I want us to make a monocular microscope for schools, for pupils of about 11 to 16. Teachers tell me that the cheap ones sink out of focus and get their strongest lens driven through the slide. I expect 20,000 a year, and it should cost us about €40 to make. It has to give 40, 100 and 400 times, changed over in a second, plus some way to enlarge about half as much again without a second set of lenses. It takes ordinary 75 x 25 x 1 mm slides, and a pupil must be able to bring any spot under an 18 mm cover glass into view smoothly. A millimetre of fingertip movement should shift the focus by no more than 0.015 mm, and it must then stay put. The screw-in lenses should have the common 20.32 mm x 36 threads-an-inch thread, so that a school can replace one.

Pupils look in while seated, and someone across the bench should get a turn without the whole thing being moved. It needs dimmable light for both thin and solid specimens, and a few colours to try. It runs for 50 hours with all its light on from batteries any shop sells, or from a 5 V adaptor with a 5.5 x 2.1 mm plug. It lives on a cupboard shelf with 340 mm of headroom, and an 11-year-old carries it, so 1.5 kg at most.

They will be rough. Count on 1.2 N m at the focus control, 0.3 N m at the small controls, and 100 N from someone leaning on the far edge of the stage. Running the focus up too far at 400 times must not break anything. We are instrument makers who cast, mould and turn, but we don't grind glass. The line is people with screwdrivers and no optical bench, so nothing may need lining up by eye.

**Design reasoning**

Two demands shape this microscope: fine focus for unsteady fingers, and rough use by the same hands. The headroom and the missing optical bench settle most of the layout.

**Where the eye goes**

A straight upright tube is the cheapest. With the lens train I need, it would stand about 335 mm high, and 375 mm with a 40 mm draw for extra enlargement. The shelf allows 340 mm, and a seated pupil would have to stand up. So I bend the beam by 45 degrees. A single mirror would do that, but it shows the specimen mirrored. A half-penta prism of 12 mm aperture reflects twice and does not. The eyepiece then tops out at 307 mm, or 335 mm drawn.

The head stands on a turned aluminium ring that sits in the arm's 38 mm bore. Two nylon-tipped screws bear on the ring's cone, so the head turns right round to the pupil opposite. The prism sits in a milled pocket in that ring, and the head locates on two dowels, so nobody has to align either.

For the extra enlargement, a second eyepiece would be a loose part to pay for and lose. Instead a fixed negative lens of 50 mm focal length sits inside an extender. The eyepiece's field stop moves from 6 to 46 mm behind the lens, so its magnification goes from 1 + 6/50 to 1 + 46/50, a ratio of 1.7. A felt strip holds the extender where it is left.

**One casting that holds the axis**

Base, stage, lenses and head must share one axis. A column with clamped brackets would need setting by eye. I make the arm one aluminium die casting and machine the nosepiece seat, head bore, focus guide and shaft bores in it. The guide is milled from the solid. With the casting's 0.5 degree draft, it would be half a millimetre out over the carrier's 60 mm.

I move the stage to focus, not the optics, because pupils pull on the head. The stage is a 90 mm square aluminium casting on a zinc carrier. The carrier runs in a 60 degree dovetail, and a brass gib takes up the play.

**Focus for fingertips**

The coarse knobs turn a pinion of 17 teeth, module 0.5, which has a 4.25 mm pitch radius. The fine knobs are 25.5 mm across. To stay under 0.015 mm for a millimetre at the rim, I need at least 4.25 / 12.75 / 0.015 = 22 to 1. One planetary stage with a 12-tooth sun in a 60-tooth ring gives 6 to 1, which is too quick. A separate fine slide would mean a second guide. So a first reduction goes ahead of the planets: sun 11, lay gear 25 and 9, idler 27 and 12, planets 24, ring 60. That is 35 to 1, or 0.76 mm a turn, and it all fits inside one coarse knob.

At this volume the planets, lay gear, idler and ring are moulded, nylon against acetal, which suits the €40 far better than hobbing 60,000 planets. The zinc cage that carries the planets serves again as the hub of the other knob, so one die makes both.

The stage must not sink. A 3.5 N spring rubs a washer between the fine shaft and the pinion shaft. At a friction of 0.2 and a radius of 2.1 mm, through the gears, that gives 0.2 x 3.5 x 2.1 x 34 = 50 N mm at the coarse knob from the washer alone. Half a kilogram of stage asks for only 5 x 4.25 = 21 N mm.

**Surviving the pupils**

A stop screw ends the rise 0.5 mm past focus, which leaves 0.2 mm between the strongest lens and a covered 1 mm slide. If the stop is badly set, the front of the 40x objective retreats 2 mm against a spring. The sun is only pinched on its shaft, so it slips at about 0.01 N m when a fine knob is forced.

At the coarse knob, 1.2 N m puts 1,200 / 4.25 = 282 N on 12.7 mm wide teeth. That is about 150 MPa at a pinion tooth's root, against some 300 MPa for drawn brass. Someone leaning 100 N on the stage's far edge works 79 mm ahead of the carrier's shelf, against two M3 screws 5.3 mm behind the edge that the stage bears on: about 750 N each, or 1,160 N on one if the load is at a corner. Even class 8.8, the weakest in ISO 10642, takes 3,200 N in M3. The front feet stand 16 mm further out than the stage's far edge, so the stand does not tip.

**Slides, lenses and light**

The three objectives screw into a zinc turret that leans 18 degrees, so the idle two point forward and outward. A sprung ball drops into a dimple for each.

Spring clips would be cheaper than a cross slide, but the field at 400 times is only about 0.3 mm, too small to find by pushing glass. One knob drives a pinion along a rack for 20 mm front to back. The other turns a 5 mm lead screw for 54 mm sideways, with a sprung ball as its nut. The jaw and finger stand 1.2 mm above the stage, so the lenses swing over them.

One LED shines up through a 20 mm collector lens, and another in the arm lights solid specimens. A disc under the stage carries five colours and one clear window. A condenser would add lenses and a mount, so I leave it out to save cost. Two AA cells give 3 V, less than the LEDs' 3.1 V, so I use three. Plugging in the adaptor disconnects them. With the dimmer turned right up, nothing else would hold back the current, so each lamp has a 100 ohm resistor on the board. It passes (4.5 - 3.1) / 100 = 14 mA from the cells and 19 mA at 5 V. Such LEDs are commonly rated for 20 mA, and an adaptor 5% high would pass 21.5, so the resistor's value must be settled from the LED's data before release.

**Making and putting together**

The large parts are aluminium castings. The small sliding bodies are zinc, which fills thin sections well. The tray, battery door and focus knobs are ABS, and the barrels and tubes are turned aluminium. Lenses, prism, switch, jack, plungers and screws are bought.

The cross slide is built first and goes on the stage with the filter disc and carrier. The arm gets its cover, turret and objectives, then the stage from below, then the gib, pinion shaft, gears and knobs. Arm, lamp and board go on the base, and the tray closes it. The head and eyepiece come last, and the stop screw is set and locked.

**Against the brief**

- 40, 100 and 400 times: to be measured. Changeover in a second: to be tested. Half as much again: met, 1.7 from the negative lens alone.
- Slides: met, the holder is laid out for 75 x 25 mm and the focus for 1 mm. Cover glass: missed, unless it lies in the middle of the slide. The travel is 54 x 20 mm and only 0.5 mm is to spare at the glass's front edge, while a pupil may lay it (25 - 18) / 2 = 3.5 mm off. The travel does not reach the slide's full 25 mm width, and the finger opens only 14 degrees. Front to back it must grow from 20 to 25 mm, with a longer guide and rack; the room that this takes at the arm, beside the 40x and at the mount, which the holder's glide clears by only 1.2 mm, has to be worked out. The model that follows still has the 20 mm, and I hold back its release until that is changed. Smoothness: to be tested; a millimetre at the front-to-back knob's rim moves the slide 0.48 mm, more than the field at 400 times. If pupils overshoot, that knob must grow and change places with the sideways one, whose sleeve it clears by only 0.6 mm.
- Focus: met, 0.0095 mm for a millimetre at the knob's rim. It is still coarser than a laboratory stand. Holding still: to be tested; the friction works out at over twice what the stage's weight asks.
- Lens thread, seated view (45 degrees), turning head (full circle) and colours (five): met.
- Light: both kinds, dimmable. At 14 mA a lamp, 2,000 mAh lasts about 71 hours; to be tested, since the light fades as the cells sag.
- Adaptor: the jack takes its plug; the light at 5 V is to be tested.
- Height: met, 307 mm, and 335 mm drawn. Mass: not shown yet; I estimate 1.2 to 1.35 kg against 1.5, to be summed piece by piece and weighed.
- Rough handling: teeth and stage screws hold by calculation. The knob joints, the rack's screws, the small drives, the switch, the dimmer and the carrier's shelf are to be tested.
- Overrun at 400 times: the lens clears a covered 1 mm slide with the stop set. Whether the stop screw and the arm cover that holds it stand 282 N is to be tested.
- Nothing lined up by eye: to be tested. Dowels and pocket place the head and prism, but the nosepiece is held by two screws in clearance holes. It needs dowels too, which aren't in the model yet, and the stop screw needs a setting gauge.
- Cost: not costed; quotes must settle it before release. The moulded gears, the shared casting, the single eyepiece and the missing condenser serve it.

Some weak spots stay open. Without a condenser the lamp does not fill the 40x's aperture; if detail suffers at 400 times, one must be added. The 4x may need up to 0.8 mm of refocusing after a change of lens, and 1.2 mm as the extender is drawn; the changeover test must include this. The drawn extender overlaps the tube by only 1.5 diameters, and its wobble has to be worked out. The end play between sun and lay gear, and the greased aluminium ring turning in an aluminium arm, need a wear test.

design.py (build123d, millimetres) builds the pieces and their assembly, and ends with product, the parts list, where each made piece names the folder of its shop programs. Part 1 of 3:

FILE: design.py
"""School monocular microscope. The upright optical axis is z; the arm stands at -y."""
from functools import cache
from math import acos, cos, degrees, hypot, pi, radians, sin, tan

from build123d import *


ADD, CUT, KEEP = Mode.ADD, Mode.SUBTRACT, Mode.INTERSECT
UP, DOWN, LEFT, RIGHT, FORE, AFT = (0, 0, 1), (0, 0, -1), (-1, 0, 0), (1, 0, 0), (0, 1, 0), (0, -1, 0)
PITCH = {1.6: 0.35, 2: 0.4, 2.5: 0.45, 3: 0.5, 4: 0.7}  # ISO metric coarse
CLEAR = {1.6: 1.8, 2: 2.4, 2.5: 2.9, 3: 3.4}  # ISO 273 medium
SINK = 2.24  # ISO 10642 head, in diameters
STOCK = 0.4  # left on die castings for machining
CLIP_D, CLIP_T, CLIP_GROOVE = 2.3, 0.6, 0.65  # DIN 6799 size 2.3 and its groove
INSERT_D, INSERT_L = 4, 4  # M3 brass heat-set insert

# Base and tray
FOOT_H, JOINT_Z, CROWN_Z, DECK_Z = 9.5, 21.5, 42, 42.5
BASE_HALF, BASE_NOSE_HALF, BASE_CORNER_Y, BASE_BOW_Y, BASE_FRONT_Y = 52.5, 50.5, -77, -86, 72
HEEL_HALF, HEEL_Y, HEEL_FRONT_Y = 23.5, -89, -44
CROWN_R, BASE_WALL, BASE_DRAFT, TRAY_WALL, TRAY_DRAFT = 248, 2.5, 3, 2, 4
FEET = [(s * x, y) for x, y in ((42, -71), (41, 61)) for s in (-1, 1)]
FOOT_D, FOOT_SEAT, JACK_Z = 12, 5, 31
BAY_X, BAY_Y, BAY_W, BAY_L, BAY_TOP, BAY_WALL = 6, -22, 46, 58, 26.7, 1.6  # three AA cells (IEC LR6)
CELL_PITCH, CELL_Z, CELL_L = 15, 19.1, 50.3
DOOR_T, DOOR_LAP, DOOR_EAR, DOOR_GAP, DOOR_BOSS = 2, 1.5, 10, 0.25, 5
DOOR_SCREWS = [(BAY_X, BAY_Y + s * (BAY_L / 2 + 6.5)) for s in (-1, 1)]
CONTACT_Y, CONTACT_FACE, CONTACT_BACK = BAY_L / 2 - 1.05, 0.35, 0.75
LAMP_D, LAMP_H, LAMP_SCREW_Y, LAMP_PAD_Z = 36, 23, 12, 39
SELECTOR, SELECTOR_D, SELECTOR_FLUTES, SELECTOR_SEAT_Z, PANEL = (-34, 28), 27, 10, 39, 3
SWITCH_RINGS = (10.75, 12), (5, 2)  # radius and count: the ways, then the poles
SWITCH_PINS = [(r * cos(radians(a)), r * sin(radians(a))) for r, n in SWITCH_RINGS for a in range(15, 375, 360 // n)]
DIMMER, WHEEL_D, WHEEL_Z, WHEEL_H, WHEEL_RIBS = (-41, -35), 32, 27.5, 5.5, 40
POT_PINS = [(x, 7.5) for x in (-2.5, 0, 2.5)]
BOARD_X, BOARD_Y, BOARD_T = (-47, -21), (-61, 42), 1.6
BOARD_DRILLS = {"screw": 3.2, "switch": 1.5, "pot": 1, "resistor": 1, "wire": 1.2}
BOARD_SCREWS = [(-27, -56.5), (-27, -12)]
RESISTORS, RESISTOR_HALF = [(-39, 3), (-39, 9)], 5  # one for each lamp, and half the pitch of its leads
PAD_X, PAD_PITCH = -30, 5
WIRE_PADS = {name: [(PAD_X, y), (PAD_X + PAD_PITCH, y)] for name, y in (("jack", -19), ("upper", 3), ("lower", 9))} | {"cells": [(PAD_X, -3)]}  # plus, minus
WIRE_HOLE_Y, GROMMET_WEB = -74, 1.5

# Arm
SPINE_HALF, SPINE_Y, SPINE_FRONT_Y, SPINE_CROWN = 15.6, -87.5, -60, 1
ARM_DRAFT, CORE_DRAFT = 0.5, 0.8  # the arm narrows upward to leave its die
CREASE_Z, NECK_Z = 149.5, 199
THROAT_Z, THROAT_END = 142, (-17, 178)  # the arm's front
HOUSING_HALF, HOUSING_REAR_Y, HOUSING_FRONT_Y, HOUSING_TOP, HOUSING_ROOM, LEDGE_Z = 21.7, -82, -48, (119.5, 124), 16.4, 117
ARM_SCREWS = [(s * 18.9, y) for y in (-77, -57) for s in (-1, 1)]
WAY_HALF, WAY_DEEP, WAY_END_Z, WAY_CUTTER, WAY_ANGLE = 17, 3.5, 115, 12, 60  # dovetail, milled from the solid
LEAN = 1 / tan(radians(WAY_ANGLE))
WAY_ROOT, WAY_Y = WAY_HALF + WAY_DEEP * LEAN, HOUSING_FRONT_Y - WAY_DEEP
GIB_ROOM, GIB_T, DIMPLE_DEEP = 1.4, 1.3, 0.8  # each dovetail is set free of play by a gib and two screws
FOCUS_GIB = dict(high=WAY_DEEP - 0.1, length=71, screws=[(1.7, 7), (1.7, 56)])
FOCUS_GIB_AT = Plane((GIB_ROOM - WAY_ROOT, WAY_Y, WAY_END_Z - 1), x_dir=LEFT, z_dir=DOWN)
BLOCK_HALF, BLOCK_R, BLOCK_Z, SEAT_Z, SOCKET_D, SOCKET_Z = 23, 6, 186, 204, 38, 193
BLOCK_FOOT, CLAMP_Z, LIGHT_D = BLOCK_HALF + 0.2, 199, 12
THROAT_ANGLE = degrees(acos((THROAT_END[0] - SPINE_FRONT_Y) / hypot(THROAT_END[0] - SPINE_FRONT_Y, THROAT_END[1] - THROAT_Z)))
THROAT = Plane((0, SPINE_FRONT_Y, THROAT_Z), x_dir=RIGHT, z_dir=(0, -sin(radians(THROAT_ANGLE)), cos(radians(THROAT_ANGLE))))
COVER_T, COVER_L, COVER_SCREWS, COVER_LED, COVER_FOOT = 2.5, 55, (14, 49), 31, (118, 123)
STOP_Y = -50  # focus stop screw

# Focus drive
# Fine shaft, sun, lay gear, idler, planets in a fixed ring: 35 to 1, or 0.002 of stage travel a degree
MODULE, PINION_TEETH, PLANETS, SHIFT, SHORT_TIP = 0.5, 17, 3, 0.3, 0.9
SUN_TEETH, LAY_TEETH, IDLER_TEETH, PLANET_TEETH = 11, (25, 9), (27, 12), 24
RING_TEETH, ORBIT, TOOTH = IDLER_TEETH[1] + 2 * PLANET_TEETH, MODULE * (IDLER_TEETH[1] + PLANET_TEETH) / 2, pi * MODULE
FINE_TURNS = LAY_TEETH[0] / SUN_TEETH * IDLER_TEETH[0] / LAY_TEETH[1] * RING_TEETH / IDLER_TEETH[1]  # against the cage, for one turn of it
PINION_R, PINION_D = MODULE * PINION_TEETH / 2, MODULE * (PINION_TEETH + 2)
RACK_W, RACK_H, RACK_ENDS, RACK_GAPS, RACK_SCREWS = 12.7, 5, (-18, 16), range(-7, 7), (-14.5, 12.7)
FOCUS_Y, FOCUS_Z = WAY_Y - RACK_H + MODULE - PINION_R, 88
RACK_Z = FOCUS_Z - TOOTH / 4
FOCUS_DOWN, FOCUS_UP = 5, 5.5  # the stop leaves 0.2 between the 40x and a covered 1 mm slide
CHEEK_X, CHEEK_D, CUP_D, CUP_FLOOR, CUP_H, CUP_SCREW_R = 20.7, 35.5, 34.5, 2, 12.3, 11
BUSH_D, BUSH_L, BUSH_FLANGE, JOURNAL, JOURNAL_FLAT, SHAFT_BORE = 10, 4, 2, 6, 2.3, 3.175
CAGE_X, CAGE_D, CAGE_T, NUT_T, PLANET_PIN, LAY_PIN, POST_D, POST_R = 23, 25, 3.5, 2, 4, 2, 4.5, 9.7
GEAR_X, GEAR_W, WHEEL_W, SUN_W, GEAR_PLAY = CAGE_X + CAGE_T + NUT_T + 0.5, 4, 2.4, 3, 0.2  # the pinion shaft ends where the gears begin
LAY_X = GEAR_X + GEAR_W + GEAR_PLAY
SUN_X = LAY_X + WHEEL_W + CLIP_T
SOCKET_X = SUN_X + SUN_W
POST_END_X, KNOB_SEAT_X, SPRING_END_X = SOCKET_X + 2.5, SOCKET_X + 4.5, 43.2
FINE_D, FINE_END, FINE_HUB_X, FINE_FLAT = 3, 58, 46.8, 1.1
COARSE_D, COARSE_X, COARSE_L, COARSE_FLUTES, KNOB_WALL = 41.5, 23, 23.5, 9, 2.2
FINE_KNOB_D, FINE_KNOB_X, FINE_KNOB_L, FINE_FLUTES, FINE_SCREW_X, FINE_TURN = 25.5, 47.5, 18.5, 6, 53, 142
CARRIER_Z = DECK_Z + FOCUS_DOWN

# Stage and filter disc, from the stage's top
STAGE, STAGE_T, STAGE_Z, STAGE_WALL, STAGE_HOLE = 90, 10, 118, 3, 12
SHELF_T, STAGE_SCREWS = 4.5, [(x, -39.5) for x in (-5.5, 5.5)]
DISC_X, DISC_D, DISC_Z, DISC_T, DISC_PIVOT, WINDOWS, DISC_RIBS, DISC_TRACK = -20, 60, -10.5, 3, 7, 6, 60, 27.5
FILTER_D, FILTER_T, FILTER_SEAT, FILTERS = 11, 0.5, 1, ("Red", "Yellow", "Green", "Blue", "Violet")
DISC_DETENT, DISC_REST = ((DISC_X + r * cos(pi / 3), r * sin(pi / 3)) for r in (DISC_TRACK, DISC_D / 2 + 3.4))
DISC_SCREWS = [(DISC_X, 0), DISC_REST]  # their washers carry the disc at its pivot and under the detent

# X-Y slide holder, from the stage's top
SLIDE_L, SLIDE_X, SLIDE_Y = 75, -31, -2  # corner of a 75 x 25 specimen slide (ISO 8037)
MOUNT_T, MOUNT_FRONT, MOUNT_SCREWS = 2.5, -27.2, [(-16.5, -41.5), (12.5, -41.5), (20, -32)]  # flush, so that the holder passes over them
GUIDE_X, GUIDE_HALF, GUIDE_Y, GUIDE_H = 33, 7.8, (-74, -53), 8.6
STRIP_HALF, STRIP_T, RIB_HALF, RIB_H, STRIP_SCREWS = 4.7, 2.2, 2.3, 1.4, (-62, -40)
DECK_HALF, DECK_TOP, DECK_FRONT = 8.4, 13.6, -11.8
BAR_LEFT, BAR_REAR, BAR_FRONT, BAR_ROOF, BAR_TOP, BAR_LOW, BAR_END_T = -31, -23.5, -10, 10.5, 12.7, 3, 3
WALL_X, WALL_REAR = (40, 45), -33
Y_AXLE, X_AXLE, AXLE_D = (-28.7, 5), (-17.5, 6.8), 3
Y_TEETH, Y_PINION_W, Y_TRAVEL, X_TRAVEL = 12, 4, WALL_REAR - GUIDE_Y[1], (-33, 21)
LEAD_D, LEAD, GROOVE_FLOOR, GROOVE_DEEP, SEAT_END, AXLE_END = 5, 5, 0.6, 0.7, 54, 59.5  # the groove is a 90 degree vee
LUG_X, FOLLOWER_X, HOLD_DOWN, HOLDER_Y, HOLDER_TOP = (5, 19), 13, (8, -11.7), (-11.2, -7), 10
JAW_Z = (0.2, 1.2)  # jaw and finger pass under the 40x with the stage at its stop
FINGER, FINGER_Z, FINGER_T, SPRING_AT, SPRING_X = (55.5, -1), 6, 4, (-8, 8.2), (45, 54.2)
RING_CORD, RING_GAP = 1.5, 1.05  # an O-ring brakes each knob
GRIP_D, GRIP_L, SLEEVE_D, SLEEVE_X, GRIP_X, GRIP_SCREW_X = 12.4, 10.5, 9, 49, {"Y": 60, "X": 70.8}, 57
SCALE_L, SCALE_W, SCALE_T, SCALE_R, SCALE_TICKS = 55, 6, 0.61, 0.5, 51  # read against an index, without a vernier
SCALE_HOLES = [(s * (SCALE_L / 2 - 2), 1) for s in (-1, 1)]
SCALES = [Location((-3.5, -13.2, BAR_TOP), (0, 0, 180)), Location((37.8, -40.5, DECK_TOP), (0, 0, 90))]

# Nosepiece and objectives: RMS thread 20.32 x 36 tpi, 36 mm parfocal (JIS). The 10x and 40x focus on a 1 mm slide with the stage 5 up,
# the 4x from 4.2 to 5.4 as the extender is drawn
NOSE_TILT, PORT_R, PORT_DROP, SHOULDER_Z, RMS_D, RMS_PITCH = 18, 15.5, 6.5, 160, 20.32, 0.706
NOSE = Location((0, 0, SHOULDER_Z), (NOSE_TILT, 0, 0)) * Pos(0, PORT_R, PORT_DROP)
PORT_ANGLES = 0, 120, 240
PORTS = [Rot(0, 0, a) * Location((0, -PORT_R, -PORT_DROP), (-NOSE_TILT, 0, 0)) for a in PORT_ANGLES]
TURRET_D, LAND_Z, HUB_Z, PORT_FACE_D, DETENT_R = 53, 1.5, (-10.5, -5.4), 23.4, 25
PIVOT_L, PIVOT_WASHER = 12, 0.8
DISH_D, DISH_Z, DISH_WALL, DISH_SCREWS = 42, 11.5, 2.5, [(-11, 2), (11, 2)]
RMS_RELIEF = 19.2, 0, 1.5  # diameter, from, to
RMS_END = [(23, 0), *[(RMS_RELIEF[0], z) for z in RMS_RELIEF[1:]], (RMS_D, RMS_RELIEF[2]), (RMS_D, 3.6), (19.5, 4)]
RETAINER_D, RETAINER_PITCH, RETAINER_T, RETAINER_BORE = 16, 0.5, 2.5, 10
SEAT_4X, SEAT_10X, TIP_40X, SEATS_40X = -1, -21, -35.1, (-31.1, -27.4)  # lens seats, from the shoulder
# 40x/0.65: a hemisphere and two plano-convex doublets that cancel its errors, as (diameter, outer radius, thickness).
# Each doublet is 1 of SF1 cemented under 2.4 of BK7, on radii of 5.28 and 27.3; the bore between them is the aperture stop
LENSES_40X = (3.95, 2, 2), (5.57, 5.8, 3.4), (6.97, 9.64, 3.4)
# Turned pieces: outside and inside as (diameter, z)
BARREL_4X = [(17, -12), (23, -9), *RMS_END], [(8.5, -12), (8.5, SEAT_4X), (10.1, SEAT_4X), (10.1, 4)]
BARREL_10X = [(12, -25), (23, -21), *RMS_END], [(6.5, -25), (6.5, SEAT_10X), (8.1, SEAT_10X), (8.1, -14), (14, -14), (14, 4)]
BARREL_40X = [(12.5, -24), (23, -17), *RMS_END], [(10, -24), (10, -20), (14, -20), (14, -1), (RETAINER_D, -1), (RETAINER_D, 4)]
CELL_40X = ([(5.5, TIP_40X), (9.95, -30), (9.95, -20), (13.8, -20), (13.8, -17), (10.5, -17), (10.5, -0.5)],
            [(4, TIP_40X), (4, -33.9), (3.2, -33.9), (3.2, -33.2), (4.6, -33.2), (4.6, SEATS_40X[0]), (5.6, SEATS_40X[0]), (5.6, SEATS_40X[1]), (7, SEATS_40X[1]),
             (7, -24), (8, -24), (8, -0.5)])  # the front lens centres itself, dome first, on the edge of the 3.2 bore

# Head, tube and eyepiece; along the tube, z counts from where the two axes cross
BEND_Z, INCLINE, FACE_S, TUBE_THREAD, FINE_PITCH = 210.5, 45, 15.7, 22, 0.75
FACE_T, FACE_EDGE = 4.7, -12.8  # the wall that the tube screws into, and its lower edge
TUBE_AXIS = Location((0, 0, BEND_Z), (INCLINE, 0, 0))
RING_HALF, RING_GLIDE, RING_H, FLANGE_T, HEAD_SHOULDER, HEAD_HALF, HEAD_TOP = 24, 0.2, 4, 2, 4.5, 16.7, 231
HEAD_Z, FLANGE_Z, HEAD_FOOT = SEAT_Z + RING_H, SEAT_Z + FLANGE_T, (11.5, 17.5, -8, 8)  # two feet stand on the dovetail ring, through the trim
HEAD_SCREWS, HEAD_DOWELS = ([(-14.1, y), (14.1, y)] for y in (5, -5))
PRISM = 12  # aperture of the half-penta prism
PRISM_Z = BEND_Z - PRISM * (0.5 + cos(radians(INCLINE)))
PLUG_Z, PRISM_ROOM, POCKET_H, CLAMP_R = PRISM_Z - 2, 25, 1.5, 17.53  # the clamp screws' tips bear on the cone at this radius
POCKET, POCKET_CUTTER = (-PRISM / 2 - 0.03, PRISM / 2 + 0.03, -PRISM / 2, 8.5), 3.175  # places the prism by its sides and heel
PLUG = ([(37.2, PLUG_Z), (37.95, PLUG_Z + 0.4), (37.95, 195.3), (34, 199.5), (34, 201.5), (37.95, 201.5), (37.95, SEAT_Z), (42, SEAT_Z), (42, FLANGE_Z)],
        [(10, PLUG_Z), (10, PRISM_Z + POCKET_H), (PRISM_ROOM, PRISM_Z + POCKET_H), (PRISM_ROOM, FLANGE_Z)])
TUBE_END, EYE_SEAT, EYE_FOOT, DRAW = 92.5, 96, -12, 40
# The Barlow lens stands fast on a sleeve; the extender draws the eyepiece away from it, from 1x to 2x, until its lip meets the sleeve's head
SLEEVE_FOOT, SLEEVE_SEAT, SLEEVE_HEAD, FELT_S, BARLOW_S, SLEEVE_TOP = 11, 17, 74, (75, 78), 80.5, 83.5
LIP_S, SKIRT_S = SLEEVE_HEAD - DRAW, SLEEVE_SEAT + 0.5  # a skirt under the lip guides the drawn extender in the tube
TUBE = ([(21.2, SLEEVE_FOOT), (TUBE_THREAD, SLEEVE_FOOT + 0.4), (TUBE_THREAD, 14.2), (20.9, 14.2), (20.9, FACE_S), (25, FACE_S), (25, TUBE_END)],
        [(RETAINER_D, SLEEVE_FOOT), (RETAINER_D, SLEEVE_SEAT), (23.2, SLEEVE_SEAT), (23.2, TUBE_END)])
EXTENDER = ([(22.4, SKIRT_S), (23.15, SKIRT_S + 0.5), (23.15, TUBE_END), (28.3, TUBE_END), (28.3, 95.6), (27.5, EYE_SEAT)],
            [(18.2, SKIRT_S), (18.2, LIP_S), (20, LIP_S), (20, EYE_SEAT - 1), (20.8, EYE_SEAT)])
BARLOW_SLEEVE = ([(15.2, SLEEVE_FOOT), (RETAINER_D, SLEEVE_FOOT + 0.4), (RETAINER_D, SLEEVE_SEAT - 1.5), (15.2, SLEEVE_SEAT - 1.5), (15.2, SLEEVE_SEAT), (17.8, SLEEVE_SEAT),
                  (17.8, SLEEVE_HEAD), (19.8, SLEEVE_HEAD), (19.8, FELT_S[0]), (17.5, FELT_S[0]), (17.5, FELT_S[1]), (19.8, FELT_S[1]), (19.8, SLEEVE_TOP)],
                 [(13, SLEEVE_FOOT), (13, BARLOW_S), (15.1, BARLOW_S), (15.1, SLEEVE_TOP)])
EYE_BODY = [(24.8, 0), (24.8, 27.5), (23.8, 28)], [(TUBE_THREAD, 0), (TUBE_THREAD, 6), (20.1, 6), (20.1, 26.5), (17.5, 26.5), (17.5, 28)]
EYE_BARREL = ([(19.2, EYE_FOOT), (19.95, EYE_FOOT + 0.4), (19.95, 0), (TUBE_THREAD, 0), (TUBE_THREAD, 4), (20, 5), (20, 6.5)],
              [(13, EYE_FOOT), (13, -7.3), (18, -7.3), (18, 6.5)])  # the step is the field stop
EYE_SPACER = [(20, 8.5), (20, 24.5)], [(18.4, 8.5), (18.4, 24.5)]


# Features: each works on the piece that is being built
def draw(sketch, z0, z1, draft=0, mode=ADD):
    """Extrudes a sketch from z0 to z1; it narrows by the draft on its way."""
    with BuildPart() as body:
        extrude(sketch, amount=abs(z1 - z0), dir=UP, taper=draft)
    add((body.part if z1 > z0 else body.part.mirror(Plane.XY)).moved(Pos(0, 0, z0)), mode=mode)


def pad(x0, x1, y0, y1, z0, z1, draft=0, r=0, mode=ADD):
    with BuildSketch() as plan:
        with Locations(((x0 + x1) / 2, (y0 + y1) / 2)):
            RectangleRounded(abs(x1 - x0), abs(y1 - y0), r) if r else Rectangle(abs(x1 - x0), abs(y1 - y0))
    draw(plan.sketch, z0, z1, draft, mode)


def boss(x, y, d, z0, z1, draft=0, mode=ADD):
    end = d - 2 * abs(z1 - z0) * tan(radians(draft))
    add(turned([(d, z0), (end, z1)]).moved(Pos(x, y)), mode=mode)


def across(plane, points, a, b, mode=ADD):
    """A polygon on a plane, extruded from a to b along its normal."""
    with BuildPart() as body:
        with BuildSketch(plane.offset(a)):
            Polygon(*points, align=None)
        extrude(amount=b - a, dir=plane.z_dir)
    add(body.part, mode=mode)


def turned(outside, inside=None):
    """A solid of revolution about z from (diameter, z) pairs."""
    inside = inside or [(0, outside[0][1]), (0, outside[-1][1])]
    with BuildPart() as body:
        with BuildSketch(Plane.XZ):
            Polygon(*dict.fromkeys((d / 2, z) for d, z in [*outside, *inside[::-1]]), align=None)
        revolve(axis=Axis.Z)
    return body.part


def ring(outside, inside, z0, z1):
    return turned([(outside, z0), (outside, z1)], [(inside, z0), (inside, z1)])


def facing(at, way):
    return Plane(at, z_dir=way).location


def hole(at, along, d, depth, **more):
    return dict(at=tuple(at), along=tuple(along), d=d, depth=depth, **more)


def tapped(at, along, m, length):
    return hole(at, along, round(m - PITCH[m], 2), round(length + 2 * PITCH[m] + 0.3 * m, 1), tap=m, tap_depth=length)


def sunk(at, along, m, depth):
    return hole(at, along, CLEAR[m], depth, countersink=round(SINK * m, 2))


def drill(holes):
    """Depths run to the drill's point."""
    for h in holes:
        d = h.get("ream", h["d"])
        shape = [(d, h["depth"] - 0.3 * d), (0, h["depth"])]
        if "tap" in h:
            shape = [(h["tap"], 0), (h["tap"], h["tap_depth"]), (d, h["tap_depth"]), *shape]
        elif "countersink" in h:
            shape = [(h["countersink"], 0), (d, (h["countersink"] - d) / 2), *shape]
        else:
            shape = [(d, 0), *shape]
        add(turned([(shape[0][0], -0.3), *shape]).moved(facing(h["at"], h["along"])), mode=CUT)


def flatted(d, flat, sides=(1,)):
    """A round with a flat toward +y, or on both sides."""
    with BuildSketch() as section:
        Circle(d / 2)
        with Locations(*[(0, s * (flat + d / 2)) for s in sides]):
            Rectangle(2 * d, d, mode=CUT)
    return section.sketch

def gear(teeth, shift=0, backlash=0.05, tip=1, root=1.25):
    """Involute outline, 20 degrees, with a tooth on +x."""
    pitch_r = MODULE * teeth / 2
    base_r, tip_r, root_r = pitch_r * cos(pi / 9), pitch_r + MODULE * (tip + shift), pitch_r - MODULE * (root - shift)
    involute = lambda r: tan(a := acos(min(base_r / r, 1))) - a
    half = lambda r: (pi / 2 + 2 * shift * tan(pi / 9) - backlash / MODULE) / teeth + involute(pitch_r) - involute(r)
    low = max(base_r, root_r)
    spot = lambda r, k, side: Vector(r, 0).rotate(Axis.Z, degrees(2 * pi * k / teeth + side * half(r)))
    edges = []
    for k in range(teeth):
        for side in (-1, 1):
            edges.append(Edge.make_three_point_arc(*[spot(r, k, side) for r in (low, (low + tip_r) / 2, tip_r)]))
            if root_r < low:
                edges.append(Edge.make_line(spot(root_r, k, side), spot(low, k, side)))
        edges += [Edge.make_line(spot(tip_r, k, -1), spot(tip_r, k, 1)), Edge.make_line(spot(root_r, k, 1), spot(root_r, k + 1, -1))]
    return Face(Wire(edges))


def tooth_gap(at, pitch_line, way):
    """One gap of a rack whose teeth point the given way, as (along, up)."""
    half = lambda h: TOOTH / 4 + 0.025 + h * tan(pi / 9)
    return [(at + s * half(h), pitch_line + way * h) for s, h in ((-1, 0.7), (-1, -1.25 * MODULE), (1, -1.25 * MODULE), (1, 0.7))]


def dome(d, length, straight, tip_d):
    """A knob's outline: a drafted barrel that rounds over to a flat of tip_d."""
    waist = d / 2 - straight * tan(radians(1.5))
    with BuildPart() as body:
        with BuildSketch(Plane.XZ):
            with BuildLine():
                side = Polyline((tip_d / 2, length), (0, length), (0, 0), (d / 2, 0), (waist, straight))
                TangentArc(side @ 1, side @ 0, tangent=(waist - d / 2, straight))
            make_face()
        revolve(axis=Axis.Z)
    return body.part


# Base, tray and lamp
def base_plan(inset):
    with BuildSketch() as plan:
        with BuildLine():
            x, y = BASE_HALF - inset, BASE_CORNER_Y + inset
            Polyline((x, y), (BASE_NOSE_HALF - inset, BASE_FRONT_Y - inset), (inset - BASE_NOSE_HALF, BASE_FRONT_Y - inset), (-x, y))
            ThreePointArc((-x, y), (0, BASE_BOW_Y + inset), (x, y))
        make_face()
        fillet(plan.vertices(), 2)
    return plan.sketch


def bowed_plan(half, rear, front, bow, r):
    with BuildSketch() as plan:
        with BuildLine():
            Polyline((half, rear + bow), (half, front), (-half, front), (-half, rear + bow))
            ThreePointArc((-half, rear + bow), (0, rear), (half, rear + bow))
        make_face()
        fillet(plan.vertices(), r)
    return plan.sketch


def heel_plan(inset):
    return bowed_plan(HEEL_HALF - inset, HEEL_Y + inset, HEEL_FRONT_Y, 1, 2)


def base_body(inset, low=JOINT_Z):
    """The crowned body with the heel that the arm stands on."""
    with BuildPart() as body:
        draw(base_plan(inset), low, DECK_Z, BASE_DRAFT)
        with Locations(Location((0, 0, CROWN_Z - CROWN_R), (90, 0, 0))):
            Cylinder(CROWN_R - inset, 200, mode=KEEP)
        fillet([e for e in body.faces().sort_by(Axis.Z)[-1].edges()], 1)
        draw(heel_plan(inset), low, DECK_Z - 1.6 * inset, BASE_DRAFT)
    return body.part


JACK = facing((0, HEEL_Y + (JACK_Z - JOINT_Z) * tan(radians(BASE_DRAFT)), JACK_Z), Vector(AFT).rotate(Axis.X, -BASE_DRAFT))
ARM_SEAT_Z = DECK_Z - 5
BASE_HOLES = [
    *[tapped((x, y, JOINT_Z), UP, 3, 9) for x, y in FEET],
    *[tapped((x, y, JOINT_Z), UP, 3, 6) for x, y in BOARD_SCREWS],
    *[hole((x, y, DECK_Z), DOWN, 3.4, 7) for x, y in [*ARM_SCREWS, (0, -LAMP_SCREW_Y), (0, LAMP_SCREW_Y)]],
    hole((0, 0, DECK_Z), DOWN, 5.1, 7),  # lower LED
    hole((0, WIRE_HOLE_Y, DECK_Z), DOWN, 6, 8),  # grommet of the wires to the arm
    hole((*SELECTOR, SELECTOR_SEAT_Z), DOWN, 10.2, 8),  # M10 bush of the selector
    hole((SELECTOR[0] + 10.5, SELECTOR[1], SELECTOR_SEAT_Z), DOWN, 3.1, 6),  # its locating peg
    hole(JACK.position, -Plane(JACK).z_dir, 8.2, 7),  # M8 neck of the 5.5 x 2.1 jack
]
NOTCH_HALF = 15


def wheel_notch():
    with BuildPart() as notch:
        pad(-55, -46, DIMMER[1] - NOTCH_HALF, DIMMER[1] + NOTCH_HALF, JOINT_Z, WHEEL_Z + WHEEL_H + 0.6, 3)
    return notch.part


def base_casting():
    with BuildPart() as room:
        add(base_body(BASE_WALL))
        boss(0, 0, LAMP_D - 3, CROWN_Z, LAMP_PAD_Z - 0.5, 5, CUT)
        boss(*SELECTOR, 31, CROWN_Z, SELECTOR_SEAT_Z - PANEL, 5, CUT)
        boss(*SELECTOR, 26, 32, SELECTOR_SEAT_Z - PANEL, 5)
        boss(*DIMMER, 9, CROWN_Z, WHEEL_Z + WHEEL_H + 0.4, 5, CUT)  # keeps the wheel on its shaft
        boss(0, WIRE_HOLE_Y, 12, ARM_SEAT_Z, DECK_Z - GROMMET_WEB, 5)
        for x, y in ARM_SCREWS:
            boss(x, y, 8, CROWN_Z, ARM_SEAT_Z, 5, CUT)
        for x, y in [*FEET, *BOARD_SCREWS]:
            boss(x, y, 7.6, CROWN_Z, JOINT_Z, 1.5, CUT)
    with BuildPart() as base:
        add(base_body(0))
        boss(0, 0, LAMP_D + 2, CROWN_Z - 2, DECK_Z, 5)
        boss(*SELECTOR, 28.5, SELECTOR_SEAT_Z - PANEL, SELECTOR_SEAT_Z, 5)
        boss(*SELECTOR, 29.5, DECK_Z, SELECTOR_SEAT_Z, 15, CUT)
        add([room.part, wheel_notch()], mode=CUT)
    return base.part


def make_base():
    with BuildPart() as base:
        add(base_casting())
        drill(BASE_HOLES)
    return base.part


def bay(grow, z0, z1, mode):
    pad(BAY_X - BAY_W / 2 - grow, BAY_X + BAY_W / 2 + grow, BAY_Y - BAY_L / 2 - grow, BAY_Y + BAY_L / 2 + grow, z0, z1, 1, 1 + grow, mode)


def door_plan(gap):
    with BuildSketch() as plan:
        with Locations((BAY_X, BAY_Y)):
            RectangleRounded(BAY_W + 2 * (DOOR_LAP - gap), BAY_L + 2 * (DOOR_LAP - gap), 2)
            SlotOverall(BAY_L + 23 - 2 * gap, DOOR_EAR - 2 * gap, rotation=90)
    return plan.sketch


CELLS = [(BAY_X + k * CELL_PITCH, 1 if k else -1) for k in (-1, 0, 1)]  # x, and the way that plus points


def make_tray():
    floor, door_top = FOOT_H + TRAY_WALL, FOOT_H + DOOR_T
    with BuildPart() as tray:
        for plan in (base_plan, heel_plan):
            draw(plan(0), JOINT_Z, FOOT_H, TRAY_DRAFT)
        for plan in (base_plan, heel_plan):
            draw(plan(TRAY_WALL), JOINT_Z, floor, TRAY_DRAFT, CUT)
        for x, y in FEET:
            boss(x, y, 7.6, floor, JOINT_Z, 1)
            boss(x, y, 3.7, FOOT_H, JOINT_Z, 0.5, CUT)
        pad(-51.7, -50.15, DIMMER[1] - NOTCH_HALF + 0.4, DIMMER[1] + NOTCH_HALF - 0.4, JOINT_Z, WHEEL_Z - 0.6, 1, 0.6)  # closes the wheel's notch
        draw(door_plan(-TRAY_WALL), floor, door_top + TRAY_WALL, 1)
        bay(BAY_WALL, floor, BAY_TOP + TRAY_WALL, ADD)
        for x, y in DOOR_SCREWS:
            boss(x, y, 8.2, floor, door_top + DOOR_BOSS, 1)
            boss(x, y, INSERT_D, door_top, door_top + DOOR_BOSS, 0, CUT)  # takes an insert
        draw(door_plan(0), FOOT_H, door_top, 0, CUT)
        bay(0, door_top, BAY_TOP, CUT)
        for x, _ in CELLS:
            for s in (-1, 1):
                pad(x - 1.5, x + 1.5, BAY_Y + s * (CONTACT_Y - 0.25), BAY_Y + s * (CONTACT_Y + CONTACT_BACK), BAY_TOP, BAY_TOP + TRAY_WALL, mode=CUT)  # slot for a contact's tab
    return tray.part


def make_battery_door():
    with BuildPart() as door:
        draw(door_plan(DOOR_GAP), DOOR_T, 0, 1)
        for x, y in DOOR_SCREWS:
            boss(x, y, 3.2, 0, DOOR_T, 0, CUT)
    return door.part


def make_lamp_housing():
    with BuildPart() as housing:
        boss(0, 0, LAMP_D, 0, LAMP_H, 5)
        fillet(housing.edges().sort_by(Axis.Z)[-1], 1.5)
        boss(0, 0, LAMP_D - 4, 0, LAMP_H - 3.5, 5, CUT)
        for y in (-LAMP_SCREW_Y, LAMP_SCREW_Y):
            boss(0, y, 6.2, LAMP_H - 3.5, 0, 0.5)
            pad(-1.2, 1.2, y, 1.3 * y, LAMP_H - 3.5, 0, 0.5)
            boss(0, y, 2.35, 0, 12, 0.5, CUT)
        boss(0, 0, 17.5, LAMP_H - 3.5, LAMP_H, 1, CUT)
        boss(0, 0, 20.1, LAMP_H, LAMP_H - 1.8, 0, CUT)  # seat of the collector lens
    return housing.part


def make_board():
    with BuildPart() as board:
        pad(*BOARD_X, *BOARD_Y, 0, BOARD_T)
        for kind, (x0, y0), pins in (("screw", (0, 0), BOARD_SCREWS), ("switch", SELECTOR, SWITCH_PINS), ("pot", DIMMER, POT_PINS), ("resistor", (0, 0), [(x + s * RESISTOR_HALF, y) for x, y in RESISTORS for s in (-1, 1)]), ("wire", (0, 0), sum(WIRE_PADS.values(), []))):
            for x, y in pins:
                boss(x0 + x, y0 + y, BOARD_DRILLS[kind], 0, BOARD_T, mode=CUT)
    return board.part


D_BORE = 6.1, 1.55  # slips on a 6 mm D shaft
SELECTOR_SCREW_Z, SELECTOR_INSERT_Y = 14.5, 7.3  # the set screw runs in a brass insert


def insert_core():
    floor = SELECTOR_INSERT_Y - INSERT_L - 1
    return turned([(CLEAR[3], D_BORE[1]), (CLEAR[3], floor), (INSERT_D, floor), (INSERT_D, SELECTOR_D)]).moved(facing((0, 0, SELECTOR_SCREW_Z), FORE))


def make_selector_knob():
    with BuildPart() as knob:
        add(turned([(SELECTOR_D, 0), (SELECTOR_D - 0.2, 1.8), (16.4, 5.5), (15.6, 17.5), (14, 18.5)]))
        with PolarLocations(9.3, SELECTOR_FLUTES):
            boss(0, 0, 3.6, 18.5, 4.5, 1, CUT)
        pad(-0.7, 0.7, 9.5, 12.8, 1.5, 5, 2)  # pointer
        add(turned([(23.4, 0), (23.2, 0.6), (12, 4.6), (11.2, 16.5)]), mode=CUT)
        boss(0, 0, 8.8, 16.5, 10.5, 0.5)
        pad(-INSERT_D, INSERT_D, 1, 6.2, 16.5, 10.5, 0.5)  # boss of the insert
        draw(flatted(*D_BORE), 10.5, 16.5, mode=CUT)
        add(insert_core(), mode=CUT)
    return knob.part


def make_dimmer_wheel():
    with BuildPart() as wheel:
        boss(0, 0, WHEEL_D, 0, WHEEL_H, 1)
        with PolarLocations(WHEEL_D / 2 + 0.3, WHEEL_RIBS):
            boss(0, 0, 1.8, WHEEL_H, 0, 1, CUT)
        boss(0, 0, WHEEL_D - 5, 0, WHEEL_H - 2, 2, CUT)
        boss(0, 0, 10, WHEEL_H - 2, 0, 2)
        draw(flatted(*D_BORE), 0, WHEEL_H, mode=CUT)
    return wheel.part


# Arm
def under_slope(depth):
    """All that lies so deep under the crowned back of the arm."""
    way = Vector(0, -BLOCK_HALF - SPINE_Y - 1, NECK_Z - CREASE_Z).normalized()
    r = SPINE_HALF**2 / (2 * SPINE_CROWN)
    back = Plane((0, SPINE_Y + 1, CREASE_Z), x_dir=RIGHT, z_dir=way)
    return Solid.make_cylinder(r - depth, 400, Plane(back.origin + back.y_dir * r - way * 200, x_dir=back.y_dir, z_dir=way))


def arm_column():
    with BuildPart() as column:
        draw(bowed_plan(SPINE_HALF, SPINE_Y, 0, SPINE_CROWN, 2), DECK_Z, SEAT_Z, ARM_DRAFT)
    return column.part


THROAT_LINE = [(SPINE_FRONT_Y - 1.2, DECK_Z), (SPINE_FRONT_Y, THROAT_Z), THROAT_END, (THROAT_END[0] + 0.3, BLOCK_Z)]
DISH_SEAT = Plane(NOSE * Pos(0, 0, DISH_Z))
CHEEKS = [Location((0, FOCUS_Y, FOCUS_Z), (0, s * 90, 0)) for s in (1, -1)]  # z runs outward along the knobs' axis
ARM_HOLES = [
    *[tapped((x, y, DECK_Z), UP, 3, 8) for x, y in ARM_SCREWS],
    *[tapped((s * CHEEK_X, FOCUS_Y, FOCUS_Z + z), (-s, 0, 0), 2.5, 6) for s in (-1, 1) for z in (-CUP_SCREW_R, CUP_SCREW_R)],
    *[tapped(THROAT.from_local_coords((0, y)), THROAT.z_dir, 2.5, 6.5) for y in COVER_SCREWS],
    *[tapped(DISH_SEAT.from_local_coords(at), DISH_SEAT.z_dir, 3, 6) for at in DISH_SCREWS],
    *[tapped((s * BLOCK_HALF, 0, CLAMP_Z), (-s, 0, 0), 3, 5.5) for s in (-1, 1)],
    *[tapped(FOCUS_GIB_AT.from_local_coords((4, y, z)), RIGHT, 2, 4.4) for y, z in FOCUS_GIB["screws"]],
]


def below_dish_seat(offset, mode=CUT):
    across(DISH_SEAT, [(-30, -24), (30, -24), (30, 24), (-30, 24)], offset - 20, offset, mode)


def throat():
    with BuildPart() as room:
        across(Plane.YZ, [*THROAT_LINE, (5, BLOCK_Z), (5, DECK_Z)], -20, 20)
        add(arm_column(), mode=KEEP)
    return room.part


def housing_room():
    with BuildPart() as room:
        pad(-HOUSING_ROOM, HOUSING_ROOM, HOUSING_REAR_Y + 3, 0, DECK_Z, LEDGE_Z, CORE_DRAFT, 2)
    return room.part


@cache
def arm_casting():
    with BuildPart() as spine:
        add(arm_column())
        add(under_slope(0), mode=KEEP)
        fillet([e for e in spine.edges() if e.center().Z > CREASE_Z - 2 and e.bounding_box().max.Z < SEAT_Z + 0.1 and e.center().Y < -30], 1.2)
        pad(-20, 20, -BLOCK_HALF + 3, 5, BLOCK_Z, SEAT_Z + 1, mode=CUT)
    with BuildPart() as channel:
        pad(-SPINE_HALF + 3, SPINE_HALF - 3, SPINE_Y + 3.5, -19, DECK_Z, SEAT_Z, CORE_DRAFT, 3)
        add(under_slope(3.2), mode=KEEP)
        for y in COVER_SCREWS:  # ribs for the cover's screws
            at = THROAT.from_local_coords((0, y, 3))
            pad(-3.1, 3.1, at.Y - 6.5, at.Y + 6, SEAT_Z, THROAT_Z - 5, 0.5, 2, CUT)
    with BuildPart() as housing:
        pad(-HOUSING_HALF, HOUSING_HALF, HOUSING_REAR_Y, HOUSING_FRONT_Y + 6, DECK_Z, HOUSING_TOP[1] + 1, ARM_DRAFT, 1.5)
        across(Plane.YZ, [(HOUSING_REAR_Y, HOUSING_TOP[0]), (HOUSING_FRONT_Y + 6, HOUSING_TOP[1]), (HOUSING_FRONT_Y + 6, 130), (HOUSING_REAR_Y, 130)], -25, 25, CUT)
        fillet(housing.faces().sort_by(Axis.Z)[-1].edges(), 0.7)
        pad(-25, 25, SPINE_Y, HOUSING_FRONT_Y + 1.1, DECK_Z, 130, ARM_DRAFT, mode=KEEP)  # stock on the front
    with BuildPart() as block:
        pad(-BLOCK_FOOT, BLOCK_FOOT, -BLOCK_FOOT, BLOCK_FOOT, BLOCK_Z, SEAT_Z + STOCK, 0.8, BLOCK_R)
        boss(0, DISH_SEAT.origin.Y, DISH_D, BLOCK_Z, BLOCK_Z - 14, 1.5)
        below_dish_seat(-STOCK)
    with BuildPart() as pocket:
        boss(0, DISH_SEAT.origin.Y - 1, DISH_D - 12, BLOCK_Z + 4, BLOCK_Z - 8, 3)
        below_dish_seat(4.6)
        pad(-17.9, 17.9, -17.9, 17.9, BLOCK_Z + 4, BLOCK_Z - 8, 3, 5, KEEP)
        pad(-18.6, 18.6, -18.6, 18.6, SEAT_Z + 1, BLOCK_Z + 4, 2, 5)
    with BuildPart() as arm:
        add([spine.part, housing.part])
        add(throat(), mode=CUT)
        add(block.part)
        add([channel.part, pocket.part], mode=CUT)
        add(housing_room(), mode=CUT)
    return arm.part


def make_arm():
    with BuildPart() as arm:
        add(arm_casting())
        pad(-25, 25, HOUSING_FRONT_Y, HOUSING_FRONT_Y + 2, DECK_Z, HOUSING_TOP[1] + 1, mode=CUT)
        across(Plane.XY, [(-WAY_HALF, HOUSING_FRONT_Y), (-WAY_ROOT, WAY_Y), (WAY_ROOT, WAY_Y), (WAY_HALF, HOUSING_FRONT_Y)], DECK_Z, WAY_END_Z, CUT)
        for s in (-1, 1):  # where the dovetail cutter stops
            add(turned([(WAY_CUTTER, 0), (WAY_CUTTER - 2 * (WAY_ROOT - WAY_HALF), WAY_DEEP)]).moved(facing((s * (WAY_ROOT - WAY_CUTTER / 2), WAY_Y, WAY_END_Z), FORE)), mode=CUT)
        with Locations(*CHEEKS):
            boss(0, 0, CHEEK_D, CHEEK_X, CHEEK_X + 2, mode=CUT)
            boss(0, 0, BUSH_D, 1, CHEEK_X, mode=CUT)  # H7 seats of the bushes
        pad(-25, 25, -25, 25, SEAT_Z, SEAT_Z + 1, mode=CUT)
        boss(0, 0, SOCKET_D, SOCKET_Z, SEAT_Z, mode=CUT)
        boss(0, 0, LIGHT_D, BLOCK_Z - 12, SOCKET_Z, mode=CUT)
        below_dish_seat(0)
        drill(ARM_HOLES)
    return arm.part


COVER_BACK = [(SPINE_FRONT_Y, COVER_FOOT[0]), (SPINE_FRONT_Y, THROAT_Z), tuple(THROAT.from_local_coords((0, COVER_L)))[1:]]
COVER_HOLES = [
    *[hole(THROAT.from_local_coords((0, y, -COVER_T)), THROAT.z_dir, d, 5) for y, d in ((COVER_SCREWS[0], 2.9), (COVER_LED, 5.1), (COVER_SCREWS[1], 2.9))],
    tapped((0, STOP_Y, COVER_FOOT[0]), UP, 3, 6),
]


def cover_casting():
    low, high = COVER_FOOT
    tip, knee = THROAT.from_local_coords((0, COVER_L - 3, -COVER_T)), THROAT.from_local_coords((0, 1.2, -COVER_T))
    with BuildPart() as cover:
        across(Plane.YZ, [*COVER_BACK, (tip.Y + 2.6, tip.Z + 2.2), (knee.Y, knee.Z), (knee.Y, high + 0.08), (STOP_Y + 4, high - 0.05), (STOP_Y + 4, low + 0.3)], -15, 15)
        across(Plane.XY, [(-14.6, -61), (14.6, -61), (13.8, -15), (-13.8, -15)], low - 1, BLOCK_Z, KEEP)
    return cover.part


def make_arm_cover():
    with BuildPart() as cover:
        add(cover_casting())
        drill(COVER_HOLES)
    return cover.part


# Focus drive
SHELF_Z = STAGE_Z - STAGE_T
CARRIER_HOLES = [*[hole((0, WAY_Y, RACK_Z + z), FORE, 2.9, 6) for z in RACK_SCREWS], *[tapped((x, y, SHELF_Z), DOWN, 3, 6) for x, y in STAGE_SCREWS]]
CARRIER_T, SHELF_Y, GUSSET_X = 4, -34, (11.3, 14.3)


def gib_section(high):
    return [(0, 0), (GIB_T, 0), (GIB_T - high * LEAN, high), (-high * LEAN, high)]


def gib_dimples(screws):
    return [hole((GIB_T - y * LEAN + 0.6, y, z), LEFT, 2.1, DIMPLE_DEEP + 0.6) for y, z in screws]


def make_gib(high, length, screws):
    with BuildPart() as gib:
        across(Plane.XY, gib_section(high), 0, length)
        drill(gib_dimples(screws))
    return gib.part


def carrier_section(stock):
    left, right, front = GIB_ROOM - WAY_ROOT - stock, WAY_ROOT + stock, WAY_Y + CARRIER_T
    return [(left, WAY_Y), (right, WAY_Y), (right - CARRIER_T * LEAN, front), (left + CARRIER_T * LEAN, front)]

def carrier_casting():
    front, (inner, outer), (*flanks, corner) = WAY_Y + CARRIER_T, GUSSET_X, carrier_section(STOCK)
    with BuildPart() as between:
        across(Plane.XY, [(-inner, front), (inner, front), (inner + 0.5, -33), (-inner - 0.5, -33)], FOCUS_Z, SHELF_Z)
        across(Plane.YZ, [(front, SHELF_Z - SHELF_T - 0.4), (-33, SHELF_Z - SHELF_T), (-33, STAGE_Z), (front, STAGE_Z)], -15, 15, CUT)
    with BuildPart() as carrier:
        across(Plane.XY, [*flanks, (outer, front), (outer - 0.3, SHELF_Y), (0.3 - outer, SHELF_Y), (-outer, front), corner], CARRIER_Z, STAGE_Z)
        across(Plane.YZ, [(WAY_Y, CARRIER_Z), (front, CARRIER_Z + 0.15), (front, SHELF_Z - 17), (SHELF_Y, SHELF_Z - SHELF_T - 0.5), (SHELF_Y, SHELF_Z + 0.3), (WAY_Y, SHELF_Z + 0.55)], -21, 21, KEEP)
        add(between.part, mode=CUT)  # leaves a gusset at each side
    return carrier.part

def make_carrier():
    with BuildPart() as carrier:
        add(carrier_casting())
        *flanks, corner = carrier_section(0)
        across(Plane.XY, [*flanks, (16, -30), (-16, -30), corner], CARRIER_Z, SHELF_Z, KEEP)  # dovetail and top are milled
        drill(CARRIER_HOLES)
    return carrier.part


RACK_HOLES = [tapped((0, 0, z), AFT, 2.5, RACK_H + 1) for z in RACK_SCREWS]


def make_rack():
    with BuildPart() as rack:
        pad(-RACK_W / 2, RACK_W / 2, -RACK_H, 0, *RACK_ENDS)
        for k in RACK_GAPS:
            across(Plane.YZ, [p[::-1] for p in tooth_gap(k * TOOTH, MODULE - RACK_H, -1)], -RACK_W, RACK_W, CUT)
        drill(RACK_HOLES)
    return rack.part


PINION_HALF, THREAD_X, BOTH = CHEEK_X - BUSH_L - 0.1, CAGE_X + CAGE_T - 0.9, (1, -1)
PINION_END = [(5.2, GEAR_X), (JOURNAL, GEAR_X - 0.4), (JOURNAL, THREAD_X), (JOURNAL - 0.03, THREAD_X), (JOURNAL - 0.03, PINION_HALF), (PINION_D, PINION_HALF)]
PINION_FLATS = [(s * CAGE_X, s * GEAR_X) for s in BOTH]  # a nut clamps each cage against the flats' ends


def make_pinion_shaft():
    with BuildPart() as shaft:
        add(turned(PINION_END[:-1] + [(d, -z) for d, z in PINION_END[-2::-1]]))
        draw(gear(PINION_TEETH), -PINION_HALF, PINION_HALF)
        boss(0, 0, SHAFT_BORE, -GEAR_X, GEAR_X, mode=CUT)
        for z0, z1 in PINION_FLATS:
            for s in BOTH:
                pad(-4, 4, s * JOURNAL_FLAT, s * 4, z0, z1, mode=CUT)
    return shaft.part


FINE_GROOVES = [-SPRING_END_X - CLIP_T, SUN_X - CLIP_T, SPRING_END_X + CLIP_T - CLIP_GROOVE]  # each clip lies on the flank that it is pressed to
FINE_FLATS = [(s * (FINE_SCREW_X - 2.5), s * FINE_END) for s in BOTH]


def make_fine_shaft():
    with BuildPart() as shaft:
        boss(0, 0, FINE_D, -FINE_END, FINE_END)
        for z in FINE_GROOVES:
            add(ring(FINE_D + 1, CLIP_D, z, z + CLIP_GROOVE), mode=CUT)
        for z0, z1 in FINE_FLATS:
            pad(-2, 2, FINE_FLAT, 2, z0, z1, mode=CUT)
    return shaft.part


def make_side_plate(height=CUP_FLOOR + 1.5):  # lies inside the left coarse knob
    with BuildPart() as plate:
        boss(0, 0, CUP_D, 0, height, 1)
        boss(0, 0, 29, height, CUP_FLOOR, 1, CUT)
        boss(0, 0, 14.1, 0, CUP_FLOOR, 0, CUT)  # centres on the bush's flange
        drill([sunk((x, 0, CUP_FLOOR), DOWN, 2.5, 4) for x in (-CUP_SCREW_R, CUP_SCREW_R)])
    return plate.part


def make_ring_gear():
    with BuildPart() as cup:
        add(make_side_plate(CUP_H))
        draw(gear(RING_TEETH, -SHIFT, -0.08, 1.25, 0.8).rotate(Axis.Z, 180 / RING_TEETH), CUP_H - GEAR_W - 1, CUP_H, mode=CUT)
    return cup.part


CAGE_PINS, CAGE_POSTS = ([(r * cos(radians(a)), r * sin(radians(a))) for a in range(first, 360, 360 // PLANETS)] for r, first in ((ORBIT, 0), (POST_R, 180 // PLANETS)))
CAGE_HOLES = [tapped((x, y, POST_END_X - CAGE_X), DOWN, 2, 6.8) for x, y in CAGE_POSTS]


def cage_casting():
    steps = (PLANET_PIN + 1, CAGE_T, GEAR_X - CAGE_X), (PLANET_PIN, GEAR_X - CAGE_X, LAY_X - CAGE_X - 0.1), (LAY_PIN, LAY_X - CAGE_X - 0.1, SOCKET_X - CAGE_X - GEAR_PLAY)
    with BuildPart() as cage:
        boss(0, 0, CAGE_D, 0, CAGE_T, 2)
        with Locations(*CAGE_PINS):
            for d, z0, z1 in steps:
                boss(0, 0, d + 0.04, z0, z1, 0.5)
        with Locations(*CAGE_POSTS):
            boss(0, 0, POST_D, CAGE_T, POST_END_X - CAGE_X, 0.55)
        draw(flatted(JOURNAL + 0.1, JOURNAL_FLAT + 0.05, BOTH), 0, CAGE_T, mode=CUT)
    return cage.part


def make_planet_cage():  # the same casting is the left knob's hub
    with BuildPart() as cage:
        add(cage_casting())
        drill(CAGE_HOLES)
    return cage.part


def make_planet():
    with BuildPart() as planet:
        draw(gear(PLANET_TEETH, -SHIFT).rotate(Axis.Z, 180 / PLANET_TEETH), 0, GEAR_W)
        boss(0, 0, PLANET_PIN + GEAR_PLAY, 0, GEAR_W, mode=CUT)
    return planet.part


def stepped_gear(teeth, pinion_w, bore):
    """A wheel on z = 0 with its pinion below."""
    with BuildPart() as pair:
        draw(gear(teeth[0], -SHIFT, tip=SHORT_TIP), 0, WHEEL_W)
        draw(gear(teeth[1], SHIFT, tip=SHORT_TIP), -pinion_w, 0)
        boss(0, 0, bore, -pinion_w, WHEEL_W, mode=CUT)
    return pair.part


def make_idler():
    return stepped_gear(IDLER_TEETH, LAY_X - GEAR_X, FINE_D + GEAR_PLAY)


def make_lay_gear():
    return stepped_gear(LAY_TEETH, SUN_X + 0.3 - LAY_X, LAY_PIN + GEAR_PLAY)


SUN_BORE = FINE_D + 0.03


def make_sun():  # a spring pinches it against a clip: it slips at about 0.01 N m, which saves the gears at the stage's stops
    with BuildPart() as sun:
        draw(gear(SUN_TEETH, SHIFT, tip=SHORT_TIP), 0, SUN_W)
        boss(0, 0, SUN_BORE, 0, SUN_W, mode=CUT)
    return sun.part


def make_coarse_knob():
    straight, socket, floor, seat = 10, SOCKET_X - COARSE_X, POST_END_X - COARSE_X, KNOB_SEAT_X - COARSE_X
    with BuildPart() as flute:
        with BuildLine(Plane.XZ) as path:
            run = Line((COARSE_D / 2 + 3.8, -1), (COARSE_D / 2 + 3.5, straight + 1))
            TangentArc(run @ 1, (COARSE_D / 2 - 2.2, COARSE_L + 2.2), tangent=run % 1)
        with BuildSketch(Plane(path.wire() @ 0, z_dir=path.wire() % 0)):
            Circle(5)
        sweep(path=path.wire())
    with BuildPart() as knob:
        add(dome(COARSE_D, COARSE_L, straight, 20))
        with PolarLocations(0, COARSE_FLUTES, start_angle=10):
            add(flute.part, mode=CUT)
        add(dome(COARSE_D - 2 * KNOB_WALL - 0.4, COARSE_L - KNOB_WALL, straight, 19), mode=CUT)
        with Locations(*CAGE_PINS):  # one keeps the lay gear on its pin
            boss(0, 0, 3.4, COARSE_L - 1.9, socket, 1)
        with Locations(*CAGE_POSTS):  # screwed to the cage's posts, under the fine knob
            boss(0, 0, 7.4, COARSE_L - 1.9, socket, 1)
            add(turned([(POST_D - 0.05, socket), (POST_D - 0.15, floor), (CLEAR[2] + 0.1, floor), (CLEAR[2], seat), (4.3, seat), (4.45, COARSE_L)]), mode=CUT)
        boss(0, 0, FINE_D + 0.3, COARSE_L - KNOB_WALL, COARSE_L, 0, CUT)
    return knob.part


FINE_THREAD_R, FINE_SCREW_Z = 10, FINE_SCREW_X - FINE_KNOB_X
FINE_KNOB_HOLES = [hole((0, FINE_KNOB_D / 2, FINE_SCREW_Z), AFT, 3.3, 3.7), tapped((0, FINE_THREAD_R, FINE_SCREW_Z), AFT, 3, 9.8)]


def fine_knob_moulding():
    with BuildPart() as knob:
        add(dome(FINE_KNOB_D, FINE_KNOB_L, 4.5, 3))
        with PolarLocations(0, FINE_FLUTES):
            add(Solid.make_cylinder(1.5, 20, Plane((FINE_KNOB_D / 2 + 3.1, 0, 2), z_dir=(-0.45, 0, 1))), mode=CUT)
        add(dome(FINE_KNOB_D - 4, FINE_KNOB_L - 5.5, 4.5, 13), mode=CUT)
        boss(0, 0, 9, FINE_KNOB_L - 5, FINE_HUB_X - FINE_KNOB_X, 1)
        with BuildPart(mode=Mode.PRIVATE) as rib:  # for the set screw
            pad(-3, 3, 3, FINE_KNOB_D / 2, FINE_KNOB_L - 5, FINE_SCREW_Z - 3, 1)
            add(dome(FINE_KNOB_D - 3, FINE_KNOB_L - 5, 4.5, 13), mode=KEEP)
        add(rib.part)
        boss(0, 0, FINE_D + 0.25, FINE_HUB_X - FINE_KNOB_X, FINE_KNOB_L - 2.5, 0.5, CUT)
    return knob.part


def make_fine_knob():
    with BuildPart() as knob:
        add(fine_knob_moulding())
        drill(FINE_KNOB_HOLES)
    return knob.part


# Stage
DISC_TOP = DISC_Z + DISC_T
STAGE_HOLES = [
    *[sunk((x, y, 0), DOWN, 3, STAGE_T + 2) for x, y in STAGE_SCREWS],
    *[tapped((x, y, 0), DOWN, 2.5, 5) for x, y in MOUNT_SCREWS],
    *[tapped((x, y, DISC_Z), UP, 3, 6) for x, y in DISC_SCREWS],
    tapped((*DISC_DETENT, 0), DOWN, 3, 8.5),
    hole((0, 0, 0), DOWN, STAGE_HOLE, 8),
]


def disc_notch():
    with BuildPart() as notch:
        pad(-STAGE / 2 - 2, 4 - STAGE / 2, -21, 21, -STAGE_T, DISC_TOP + 0.7, 3)
    return notch.part
